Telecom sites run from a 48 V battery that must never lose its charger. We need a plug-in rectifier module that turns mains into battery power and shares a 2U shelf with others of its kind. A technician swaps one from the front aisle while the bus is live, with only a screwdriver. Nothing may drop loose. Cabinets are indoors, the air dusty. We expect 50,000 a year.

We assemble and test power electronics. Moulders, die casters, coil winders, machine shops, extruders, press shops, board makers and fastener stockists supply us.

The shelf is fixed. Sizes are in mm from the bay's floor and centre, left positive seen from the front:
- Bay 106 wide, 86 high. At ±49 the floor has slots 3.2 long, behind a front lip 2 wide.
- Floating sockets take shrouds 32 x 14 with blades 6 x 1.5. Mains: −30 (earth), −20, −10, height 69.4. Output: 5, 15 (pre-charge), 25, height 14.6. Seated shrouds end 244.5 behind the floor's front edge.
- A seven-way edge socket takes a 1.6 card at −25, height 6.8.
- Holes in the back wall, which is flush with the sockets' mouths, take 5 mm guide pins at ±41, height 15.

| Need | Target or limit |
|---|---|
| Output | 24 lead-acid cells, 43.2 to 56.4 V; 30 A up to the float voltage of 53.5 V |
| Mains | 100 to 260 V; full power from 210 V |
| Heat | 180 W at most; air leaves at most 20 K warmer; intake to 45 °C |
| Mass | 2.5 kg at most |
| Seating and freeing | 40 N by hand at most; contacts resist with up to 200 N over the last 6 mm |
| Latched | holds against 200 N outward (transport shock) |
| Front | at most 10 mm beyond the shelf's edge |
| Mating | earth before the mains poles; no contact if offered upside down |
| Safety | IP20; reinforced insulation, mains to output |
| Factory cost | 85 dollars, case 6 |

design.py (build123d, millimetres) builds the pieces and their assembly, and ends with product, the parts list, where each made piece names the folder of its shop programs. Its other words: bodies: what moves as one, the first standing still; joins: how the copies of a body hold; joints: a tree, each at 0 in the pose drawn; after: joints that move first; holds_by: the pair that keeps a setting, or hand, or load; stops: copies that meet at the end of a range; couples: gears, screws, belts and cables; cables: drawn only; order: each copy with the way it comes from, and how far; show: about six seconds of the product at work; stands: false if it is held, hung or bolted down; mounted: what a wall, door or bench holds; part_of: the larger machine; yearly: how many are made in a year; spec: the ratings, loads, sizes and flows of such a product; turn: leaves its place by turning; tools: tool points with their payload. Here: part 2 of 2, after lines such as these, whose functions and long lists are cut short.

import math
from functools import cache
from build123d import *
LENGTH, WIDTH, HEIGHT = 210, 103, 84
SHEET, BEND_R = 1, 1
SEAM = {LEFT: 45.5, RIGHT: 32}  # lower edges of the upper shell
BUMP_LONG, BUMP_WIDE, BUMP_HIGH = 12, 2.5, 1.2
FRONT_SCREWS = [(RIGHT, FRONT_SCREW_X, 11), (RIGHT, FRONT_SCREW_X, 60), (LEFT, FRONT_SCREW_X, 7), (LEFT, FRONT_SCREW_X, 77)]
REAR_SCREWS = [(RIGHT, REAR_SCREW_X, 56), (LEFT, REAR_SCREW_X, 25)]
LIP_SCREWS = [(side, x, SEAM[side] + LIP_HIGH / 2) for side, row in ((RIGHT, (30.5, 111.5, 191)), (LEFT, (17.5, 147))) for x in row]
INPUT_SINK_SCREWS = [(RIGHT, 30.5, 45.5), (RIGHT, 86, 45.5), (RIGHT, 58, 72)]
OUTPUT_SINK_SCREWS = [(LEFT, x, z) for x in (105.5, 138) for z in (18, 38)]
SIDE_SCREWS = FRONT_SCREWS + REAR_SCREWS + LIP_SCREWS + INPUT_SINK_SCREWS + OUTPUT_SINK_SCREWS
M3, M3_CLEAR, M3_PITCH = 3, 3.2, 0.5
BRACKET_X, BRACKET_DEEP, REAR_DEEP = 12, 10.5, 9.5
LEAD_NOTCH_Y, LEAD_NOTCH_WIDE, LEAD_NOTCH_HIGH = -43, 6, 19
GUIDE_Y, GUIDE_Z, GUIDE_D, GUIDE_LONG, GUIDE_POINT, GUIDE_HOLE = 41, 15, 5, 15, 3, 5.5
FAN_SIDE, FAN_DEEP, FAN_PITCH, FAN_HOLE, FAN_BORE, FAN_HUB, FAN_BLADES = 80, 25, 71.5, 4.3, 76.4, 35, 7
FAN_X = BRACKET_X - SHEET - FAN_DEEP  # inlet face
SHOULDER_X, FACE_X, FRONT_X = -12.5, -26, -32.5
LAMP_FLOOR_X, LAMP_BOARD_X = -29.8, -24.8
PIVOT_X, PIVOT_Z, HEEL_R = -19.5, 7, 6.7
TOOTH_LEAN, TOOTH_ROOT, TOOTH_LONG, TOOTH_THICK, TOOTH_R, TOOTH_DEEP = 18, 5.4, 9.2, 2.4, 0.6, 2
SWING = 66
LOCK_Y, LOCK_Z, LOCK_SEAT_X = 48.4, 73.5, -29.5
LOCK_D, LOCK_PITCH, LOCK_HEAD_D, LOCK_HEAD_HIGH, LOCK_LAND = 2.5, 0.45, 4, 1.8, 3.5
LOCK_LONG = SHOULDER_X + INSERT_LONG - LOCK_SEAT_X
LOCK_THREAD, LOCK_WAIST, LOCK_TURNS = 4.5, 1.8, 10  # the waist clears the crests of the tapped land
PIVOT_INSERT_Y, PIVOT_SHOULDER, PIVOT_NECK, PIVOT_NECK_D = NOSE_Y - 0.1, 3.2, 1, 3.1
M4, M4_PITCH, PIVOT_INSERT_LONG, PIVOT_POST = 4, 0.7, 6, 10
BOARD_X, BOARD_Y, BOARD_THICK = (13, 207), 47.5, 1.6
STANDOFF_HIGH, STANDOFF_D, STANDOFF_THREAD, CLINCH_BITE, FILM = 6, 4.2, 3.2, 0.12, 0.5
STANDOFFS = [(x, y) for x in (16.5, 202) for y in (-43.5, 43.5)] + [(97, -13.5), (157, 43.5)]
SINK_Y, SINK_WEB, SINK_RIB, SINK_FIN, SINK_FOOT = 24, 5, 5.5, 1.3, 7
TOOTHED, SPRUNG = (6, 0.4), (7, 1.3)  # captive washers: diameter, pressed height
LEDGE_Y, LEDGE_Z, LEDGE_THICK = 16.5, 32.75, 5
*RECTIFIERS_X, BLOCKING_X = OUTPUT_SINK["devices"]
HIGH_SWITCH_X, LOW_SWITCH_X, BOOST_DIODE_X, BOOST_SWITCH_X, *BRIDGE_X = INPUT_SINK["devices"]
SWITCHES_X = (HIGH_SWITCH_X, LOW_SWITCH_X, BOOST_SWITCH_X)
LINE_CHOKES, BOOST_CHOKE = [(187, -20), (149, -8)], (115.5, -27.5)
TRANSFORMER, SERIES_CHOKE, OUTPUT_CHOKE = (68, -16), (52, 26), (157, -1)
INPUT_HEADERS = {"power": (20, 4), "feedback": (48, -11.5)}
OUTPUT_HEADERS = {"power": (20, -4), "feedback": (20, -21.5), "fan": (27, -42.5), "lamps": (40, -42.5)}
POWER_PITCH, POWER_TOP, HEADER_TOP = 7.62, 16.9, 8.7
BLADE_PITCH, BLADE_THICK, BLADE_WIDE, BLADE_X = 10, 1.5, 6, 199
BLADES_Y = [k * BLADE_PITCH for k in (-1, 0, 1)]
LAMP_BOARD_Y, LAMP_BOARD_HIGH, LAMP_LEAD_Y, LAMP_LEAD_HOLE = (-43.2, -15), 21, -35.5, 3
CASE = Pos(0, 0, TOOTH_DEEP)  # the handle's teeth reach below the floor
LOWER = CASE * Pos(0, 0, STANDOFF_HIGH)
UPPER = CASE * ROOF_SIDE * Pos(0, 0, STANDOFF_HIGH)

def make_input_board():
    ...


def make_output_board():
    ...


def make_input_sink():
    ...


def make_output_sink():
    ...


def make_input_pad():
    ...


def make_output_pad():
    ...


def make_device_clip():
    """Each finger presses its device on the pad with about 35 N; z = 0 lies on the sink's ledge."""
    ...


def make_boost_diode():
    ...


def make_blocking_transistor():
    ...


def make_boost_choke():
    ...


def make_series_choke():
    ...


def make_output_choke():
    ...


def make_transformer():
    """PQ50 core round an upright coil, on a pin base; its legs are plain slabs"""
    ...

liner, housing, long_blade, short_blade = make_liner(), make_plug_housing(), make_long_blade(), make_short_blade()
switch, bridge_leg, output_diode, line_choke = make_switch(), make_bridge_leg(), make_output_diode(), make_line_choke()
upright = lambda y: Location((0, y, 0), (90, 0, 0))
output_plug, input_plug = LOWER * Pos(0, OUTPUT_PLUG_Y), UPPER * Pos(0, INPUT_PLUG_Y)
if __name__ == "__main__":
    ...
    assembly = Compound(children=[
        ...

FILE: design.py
        *[plug * upright(BLADES_Y[k] + BLADE_THICK / 2) * short_blade for plug, k in ((output_plug, 2), (input_plug, 0), (input_plug, 1))],  # Short blade
        LOWER * make_output_board(),  # Output board-1
        LOWER * make_output_sink(),  # Output sink-1
        LOWER * upright(SINK_Y) * make_output_pad(),  # Output pad-1
        *[LOWER * Pos(x, 0) * output_diode for x in RECTIFIERS_X],  # Output diode

        LOWER * Pos(BLOCKING_X, 0) * make_blocking_transistor(),  # Blocking transistor-1
        LOWER * Pos(TRANSFORMER) * make_transformer(),  # Transformer-1
        LOWER * Pos(SERIES_CHOKE) * make_series_choke(),  # Series choke-1
        LOWER * Pos(OUTPUT_CHOKE) * make_output_choke(),  # Output choke-1
        UPPER * make_input_board(),  # Input board-1
        UPPER * make_input_sink(),  # Input sink-1
        UPPER * upright(SINK_Y) * make_input_pad(),  # Input pad-1
        UPPER * upright(LEDGE_Y) * make_device_clip(),  # Device clip-1
        *[UPPER * Pos(x, 0) * switch for x in SWITCHES_X],  # Power transistor
        UPPER * Pos(BOOST_DIODE_X, 0) * make_boost_diode(),  # Boost diode-1
        *[UPPER * Pos(x, 0) * bridge_leg for x in BRIDGE_X],  # Bridge leg
        UPPER * Pos(BOOST_CHOKE) * make_boost_choke(),  # Boost choke-1
        *[UPPER * Pos(place) * line_choke for place in LINE_CHOKES],  # Line choke
    ])


def copies(name, *numbers):
    return [f"{name}-{n}" for n in numbers]


def made(name, material, finish, **more):
    return {name: {"folder": name.lower().replace(" ", "_"), "material": material, "finish": finish, **more}}


def thread(male, d, pitch, start, end):
    return [{"male": male, "d": d, "pitch": pitch, "from": [0, 0, start], "to": [0, 0, end]}]


def put(names, way, travel=40):
    return {"put": [names] if isinstance(names, str) else names, "from": way, "travel": travel}


def drive(*screws):
    """Steps that put in these side screws, right wall and left wall."""
    rows = {side: [f"Case screw-{SIDE_SCREWS.index(s) + 1}" for s in screws if s[0] == side] for side in SEAM}
    return [put(row, [0, side, 0], 15) for side, row in rows.items() if row]


def point(place, *xyz):
    return list((place * Pos(*xyz)).position)


def cable(d, finish, *way):
    """way: points, each with the cable's direction there."""
    return {"d": d, "finish": finish, "through": [["case", spot, heading] for spot, heading in way]}


def power_lead(k, finish):
    """From the half bridge down to the resonant tank, with a loop to spare."""
    (x, y), (u, v) = INPUT_HEADERS["power"], OUTPUT_HEADERS["power"]
    return cable(3, finish, (point(UPPER, x, y + k * POWER_PITCH, POWER_TOP), DOWN), (point(CASE, x + 5 + 4 * k, v, HEIGHT / 2), [0, k, -1]),
                 (point(LOWER, u, v + k * POWER_PITCH, POWER_TOP), DOWN))


def plugged(name):
    return point(LOWER, *OUTPUT_HEADERS[name], HEADER_TOP), DOWN


STEEL = "galvanised steel DX51D"
FORE, AFT, UP, DOWN, TO_LEFT, TO_RIGHT = [-1, 0, 0], [1, 0, 0], [0, 0, 1], [0, 0, -1], [0, 1, 0], [0, -1, 0]
OUTPUT_WOUND = ["Transformer-1", "Series choke-1", "Output choke-1"]
INPUT_WOUND = ["Boost choke-1", *copies("Line choke", 1, 2)]
OUTPUT_DEVICES = [*copies("Output diode", 1, 2), "Blocking transistor-1"]
INPUT_DEVICES = [*copies("Power transistor", 1, 2, 3), "Boost diode-1", *copies("Bridge leg", 1, 2)]
OUTPUT_BLADES = ["Long blade-1", "Long blade-2", "Short blade-1"]
INPUT_BLADES = ["Long blade-3", "Short blade-2", "Short blade-3"]
FAN = "axial fan 80 x 80 x 25, 12 V 7 W, 70 CFM 170 Pa, four wires"
SINK_SCREW = {"bought": "pan screw M3x8 with captive toothed washer, cross recess", "material": "steel", "finish": "zinc steel", "threads": thread(True, M3, M3_PITCH, 0, TOOTHED[1] - 8)}
LOCKS = ("left lock", "right lock")
UNDONE = {f"{name}.turn": 360 * LOCK_TURNS for name in LOCKS}

product = {
    "name": "48 V 30 A telecom rectifier module",
    "yearly": 50000,
    "part_of": "2U telecom power shelf",
    "stands": False,
    "mounted": ["Lower shell-1"],
    "pieces": {
        **made("Lower shell", STEEL, "zinc steel"),
        **made("Upper shell", STEEL, "zinc steel"),
        **made("Rear panel", STEEL, "zinc steel"),
        **made("Fan bracket", STEEL, "zinc steel"),
        **made("Bezel", "PC-ABS V0", "#d4d5d6 plastic"),
        **made("Handle", "PA6-GF30 V0", "#cdcfd1 plastic"),
        **made("Pivot screw", "cold-heading steel C10C", "zinc steel", threads=thread(True, M4, M4_PITCH, -PIVOT_SHOULDER - PIVOT_NECK, -PIVOT_SHOULDER - PIVOT_INSERT_LONG)),
        **made("Lock screw", "cold-heading steel C10C", "zinc steel", threads=thread(True, LOCK_D, LOCK_PITCH, LOCK_THREAD - LOCK_LONG, -LOCK_LONG)),
        **made("Light guide", "PC", "clear"),
        **made("Lamp board", "FR4", "green plastic"),
        **made("Input board", "FR4", "green plastic"),
        **made("Output board", "FR4", "green plastic"),
        **made("Input sink", "aluminium 6063-T6", "aluminium"),
        **made("Output sink", "aluminium 6063-T6", "aluminium"),
        # Both pads are ceramic-filled, 3 W/mK, and rated for mains
        **made("Input pad", "silicone", "grey rubber"),
        **made("Output pad", "silicone", "grey rubber"),
        **made("Device clip", "stainless spring steel 301", "stainless steel", flexible=True),
        **made("Liner", "PC V0", "black plastic"),
        **made("Plug housing", "PBT-GF30 V0", "black plastic"),
        **made("Long blade", "copper", "silver"),
        **made("Short blade", "copper", "silver"),
        # The undercut heads are 0.9 high; those of ISO 7046 are too deep for the sheet
        "Case screw": {"bought": "countersunk screw M3x6, undercut head, cross recess", "material": "steel", "finish": "zinc steel", "threads": thread(True, M3, M3_PITCH, -0.9, -6)},
        "Fan screw": {"bought": "countersunk screw M3x30, undercut head, cross recess", "material": "steel", "finish": "zinc steel", "threads": thread(True, M3, M3_PITCH, -0.9, -30)},
        "Board screw": {"bought": "pan screw M3x5 with captive toothed washer, cross recess", "material": "steel", "finish": "zinc steel", "threads": thread(True, M3, M3_PITCH, 0, TOOTHED[1] - 5)},
        "Sink screw": SINK_SCREW,
        "Clip screw": SINK_SCREW,
        "Device screw": {"bought": "pan screw M3x12 with captive spring and flat washers, cross recess", "material": "steel", "finish": "zinc steel", "threads": thread(True, M3, M3_PITCH, 0, SPRUNG[1] - 12)},
        "Lamp screw": {"bought": "TAPPING 2.2x6.5"},
        "Plug screw": {"bought": "TAPPING 2.2x6.5"},
        "Insert": {"bought": "INSERT M3x5.7"},
        "Pivot insert": {"bought": "INSERT M4x6"},
        "Lock insert": {"bought": "INSERT M2.5x4"},
        "Standoff": {"bought": "self-clinching blind standoff M3, 6 long, flush knurled head for a 4.2 hole", "material": "steel", "finish": "zinc steel", "threads": thread(False, M3, M3_PITCH, 0, -STANDOFF_THREAD)},
        "Guide pin": {"bought": "self-clinching pilot pin 5 x 15, flush knurled head for a 5.5 hole", "material": "steel", "finish": "zinc steel"},
        "Fan frame": {"bought": FAN, "material": "PBT-GF30 V0", "finish": "black plastic", "grams": 55},
        "Fan rotor": {"bought": FAN, "material": "PBT-GF30 V0", "finish": "black plastic", "grams": 40},
        "Power transistor": {"bought": "MOSFET TO-247 900 V 65 mOhm, 12 W loss", "finish": "black plastic", "grams": 6},
        "Boost diode": {"bought": "SiC diode TO-247-2 650 V 20 A, 7 W loss", "finish": "black plastic", "grams": 6},
        "Bridge leg": {"bought": "phase-leg diode pair TO-247 1200 V 25 A, 7 W loss", "finish": "black plastic", "grams": 6},
        "Output diode": {"bought": "dual ultrafast diode TO-247 200 V 2 x 30 A, 13 W loss", "finish": "black plastic", "grams": 6},
        "Blocking transistor": {"bought": "MOSFET TO-247 100 V 2.6 mOhm, 4 W loss", "finish": "black plastic", "grams": 6},
        "Transformer": {"bought": "ferrite transformer PQ50/32, 1700 VA at 100 kHz, 14:4+4, gapped to 60 uH, reinforced insulation, taped core, 18 W loss", "material": "ferrite", "finish": "dark grey plastic", "grams": 260},
        "Boost choke": {"bought": "powder core choke 300 uH 10 A, 12 W loss", "material": "copper", "finish": "copper", "grams": 120},
        "Series choke": {"bought": "resonant choke 12 uH 12 A, 5 W loss", "material": "copper", "finish": "copper", "grams": 30},
        "Output choke": {"bought": "filter choke 1 uH 35 A, 2 W loss", "material": "copper", "finish": "copper", "grams": 35},
        "Line choke": {"bought": "common-mode choke 2 x 3 mH 10 A, 2 W loss", "material": "copper", "finish": "copper", "grams": 40},
    },
    "bodies": {"case": ["Lower shell-1"], "handle": ["Handle-1"], "left lock": ["Lock screw-1"], "right lock": ["Lock screw-2"], "rotor": ["Fan rotor-1"]},

    "joins": [
        # Standoffs and guide pins are clinched, and the sheet flows into their undercut; inserts are knurled and melted in
        *[[f"Standoff-{n}", "Lower shell-1" if n <= len(STANDOFFS) else "Upper shell-1", "press"] for n in range(1, 2 * len(STANDOFFS) + 1)],
        *[[name, "Rear panel-1", "press"] for name in copies("Guide pin", 1, 2)],
        *[[name, "Bezel-1", "press"] for name in copies("Insert", 1, 2, 3, 4) + copies("Pivot insert", 1, 2) + copies("Lock insert", 1, 2)],
        *[[f"Pivot screw-{n}", f"Pivot insert-{n}", "glue"] for n in (1, 2)],  # thread locker
        ["Liner-1", "Lower shell-1", "glue"], ["Liner-2", "Upper shell-1", "glue"], ["Input pad-1", "Input sink-1", "glue"],  # self-adhesive
        *[[name, "Plug housing-1", "press"] for name in OUTPUT_BLADES],
        *[[name, "Plug housing-2", "press"] for name in INPUT_BLADES],
        *[[name, "Output board-1", "solder"] for name in OUTPUT_WOUND + OUTPUT_DEVICES + OUTPUT_BLADES],
        *[[name, "Input board-1", "solder"] for name in INPUT_WOUND + INPUT_DEVICES + INPUT_BLADES],
        *[[name, board, "glue"] for board, heavy in (("Output board-1", OUTPUT_WOUND), ("Input board-1", INPUT_WOUND)) for name in heavy],  # silicone under the heavy parts
    ],
    "joints": [
        # Both lock screws hold the handle shut; open, it lies on its stop
        {"name": "handle", "type": "hinge", "on": "case", "moves": "handle", "at": point(CASE, PIVOT_X, 0, PIVOT_Z), "axis": TO_RIGHT, "range": [0, SWING], "after": UNDONE, "holds_by": ["Lock screw-1", "Handle-1"]},
        # Out of their inserts the lock screws slide freely on to their lands
        *[{"name": name, "type": "turn-slide", "on": "handle", "moves": name, "at": point(CASE, LOCK_SEAT_X, side * LOCK_Y, LOCK_Z), "axis": FORE,
           "range": {"turn": [0, 360 * LOCK_TURNS], "slide": [0, LOCK_TURNS * LOCK_PITCH]}} for name, side in zip(LOCKS, SEAM)],
        {"name": "fan", "type": "hinge", "on": "case", "moves": "rotor", "at": point(CASE, FAN_X, 0, HEIGHT / 2), "axis": FORE},
    ],
    "couples": [{"follows": f"{name}.slide", "drive": f"{name}.turn", "ratio": LOCK_PITCH / 360, "between": [f"Lock insert-{n}", f"Lock screw-{n}"]} for n, name in enumerate(LOCKS, 1)],
    "stops": [{"joint": "handle", "at": angle, "between": ["Handle-1", "Bezel-1"]} for angle in (0, SWING)],
    "cables": [  # the last three are sleeved bundles of 5, 4 and 4 wires, and the plugs are left off
        power_lead(-1, "red plastic"), power_lead(0, "black plastic"), power_lead(1, "white plastic"),
        cable(3, "grey plastic", (point(UPPER, *INPUT_HEADERS["feedback"], HEADER_TOP), DOWN), (point(CASE, 39, -12, HEIGHT / 2), [-1, -1, -1]), plugged("feedback")),
        # The fan's and the lamps' leads each have a loop, so that they are plugged in with the front held 80 off
        cable(2.8, "black plastic", (point(CASE, 4, -FAN_SIDE / 2, 13), TO_RIGHT), (point(CASE, BRACKET_X, LEAD_NOTCH_Y, 14), AFT),
              (point(CASE, 24, -35, 19), AFT), (point(CASE, 46, -33, 27), UP), (point(CASE, 35, -36, 35), FORE), plugged("fan")),
        cable(2.8, "grey plastic", (point(CASE, LAMP_BOARD_X + BOARD_THICK, LAMP_LEAD_Y, HEIGHT / 2), AFT), (point(CASE, FAN_X - 2, -41.9, 39), AFT),
              (point(CASE, BRACKET_X, LEAD_NOTCH_Y, 17), AFT), (point(CASE, 30, -47.5, 20), AFT), (point(CASE, 66, -46, 26), UP), (point(CASE, 50, -45, 33), FORE), plugged("lamps")),
    ],
    "order": [
        put("Lower shell-1", UP),
        put(copies("Standoff", *range(1, 7)), DOWN, 10),
        put("Liner-1", UP, 60),
        {"group": "output sink", "steps": [put("Output sink-1", UP), put("Output pad-1", TO_RIGHT), put(OUTPUT_DEVICES, TO_RIGHT), put(copies("Device screw", 1, 2, 3), TO_RIGHT)]},
        {"group": "output plug", "steps": [put("Plug housing-1", UP), put(OUTPUT_BLADES, FORE)]},
        {"group": "output stage", "steps": [put("Output board-1", UP), put("@output sink", UP), put(OUTPUT_WOUND, UP), put("@output plug", UP),
                                            put(copies("Sink screw", 1, 2) + copies("Plug screw", 1, 2), DOWN)]},  # screwed down before soldering
        {"put": ["@output stage"], "path": [[0, 0, 1.8], [LENGTH, 0, 0]]},  # slid in under the lips
        put(copies("Board screw", *range(1, 7)), UP, 60),
        *drive(*OUTPUT_SINK_SCREWS),
        {"group": "input sink", "steps": [put("Input sink-1", DOWN), put("Input pad-1", TO_LEFT), put(INPUT_DEVICES, TO_LEFT), put("Device clip-1", TO_LEFT),
                                          put(copies("Clip screw", *range(1, 7)), TO_LEFT)]},
        {"group": "input plug", "steps": [put("Plug housing-2", DOWN), put(INPUT_BLADES, FORE)]},
        {"group": "input stage", "steps": [put("Input board-1", DOWN), put("@input sink", DOWN), put(INPUT_WOUND, DOWN), put("@input plug", DOWN),
                                           put(copies("Sink screw", 3, 4) + copies("Plug screw", 3, 4), UP)]},
        {"group": "upper half", "steps": [put("Upper shell-1", DOWN), put(copies("Standoff", *range(7, 13)), UP, 10), put("Liner-2", DOWN, 60), put("@input stage", DOWN, 60),
                                          put(copies("Board screw", *range(7, 13)), DOWN, 60), *drive(*INPUT_SINK_SCREWS)]},
        put("@upper half", UP, 60),
        *drive(*LIP_SCREWS),
        {"group": "rear", "steps": [put("Rear panel-1", AFT), put(copies("Guide pin", 1, 2), FORE)]},
        put("@rear", AFT),
        *drive(*REAR_SCREWS),
        {"group": "front", "steps": [
            put("Bezel-1", FORE), put(copies("Insert", 1, 2, 3, 4), AFT), put("Pivot insert-1", TO_LEFT), put("Pivot insert-2", TO_RIGHT), put(copies("Lock insert", 1, 2), FORE),
            put("Light guide-1", AFT), put("Lamp board-1", AFT), put(copies("Lamp screw", 1, 2), AFT),
            put(["Fan frame-1", "Fan rotor-1"], AFT), put("Fan bracket-1", AFT), put(copies("Fan screw", 1, 2, 3, 4), AFT),
            put("Handle-1", FORE), put("Pivot screw-1", TO_LEFT), put("Pivot screw-2", TO_RIGHT), put(copies("Lock screw", 1, 2), FORE)]},
        # The lock screws are turned through their lands, and all leads are plugged in through the open front before it closes
        put("@front", FORE),
        *drive(*FRONT_SCREWS),
    ],
    "show": [
        {"move": UNDONE, "seconds": 0.8},
        {"move": {"handle": SWING}, "seconds": 1.2},
        {"move": {"handle": 0}, "seconds": 1.2},
        {"move": dict.fromkeys(UNDONE, 0), "seconds": 0.8},
        {"light": True, "move": {"fan": 2160}, "seconds": 2.5, "steady": True},
    ],
    "spec": {
        "size": [LENGTH - SHEET + GUIDE_LONG - FRONT_X, WIDTH + 2 * BUMP_HIGH, HEIGHT + TOOTH_DEEP], "grams": 2200, "volts": 220, "watts": 1600, "ip": 20,  # volts in, watts out
        "mates": [["Fan frame-1", "fan 80"], ["Fan bracket-1", "fan 80 seat"]],
        "swap": {"pull": FORE, "grip": "Handle-1", "release": "handle", "tools": True, "undo": copies("Lock screw", 1, 2)},
        "air": {"in": FORE, "watts": 160, "rise": 15},
        "amps": {"Long blade-1": 30, "Short blade-1": 30, "Short blade-2": 8, "Short blade-3": 8},
    },
}
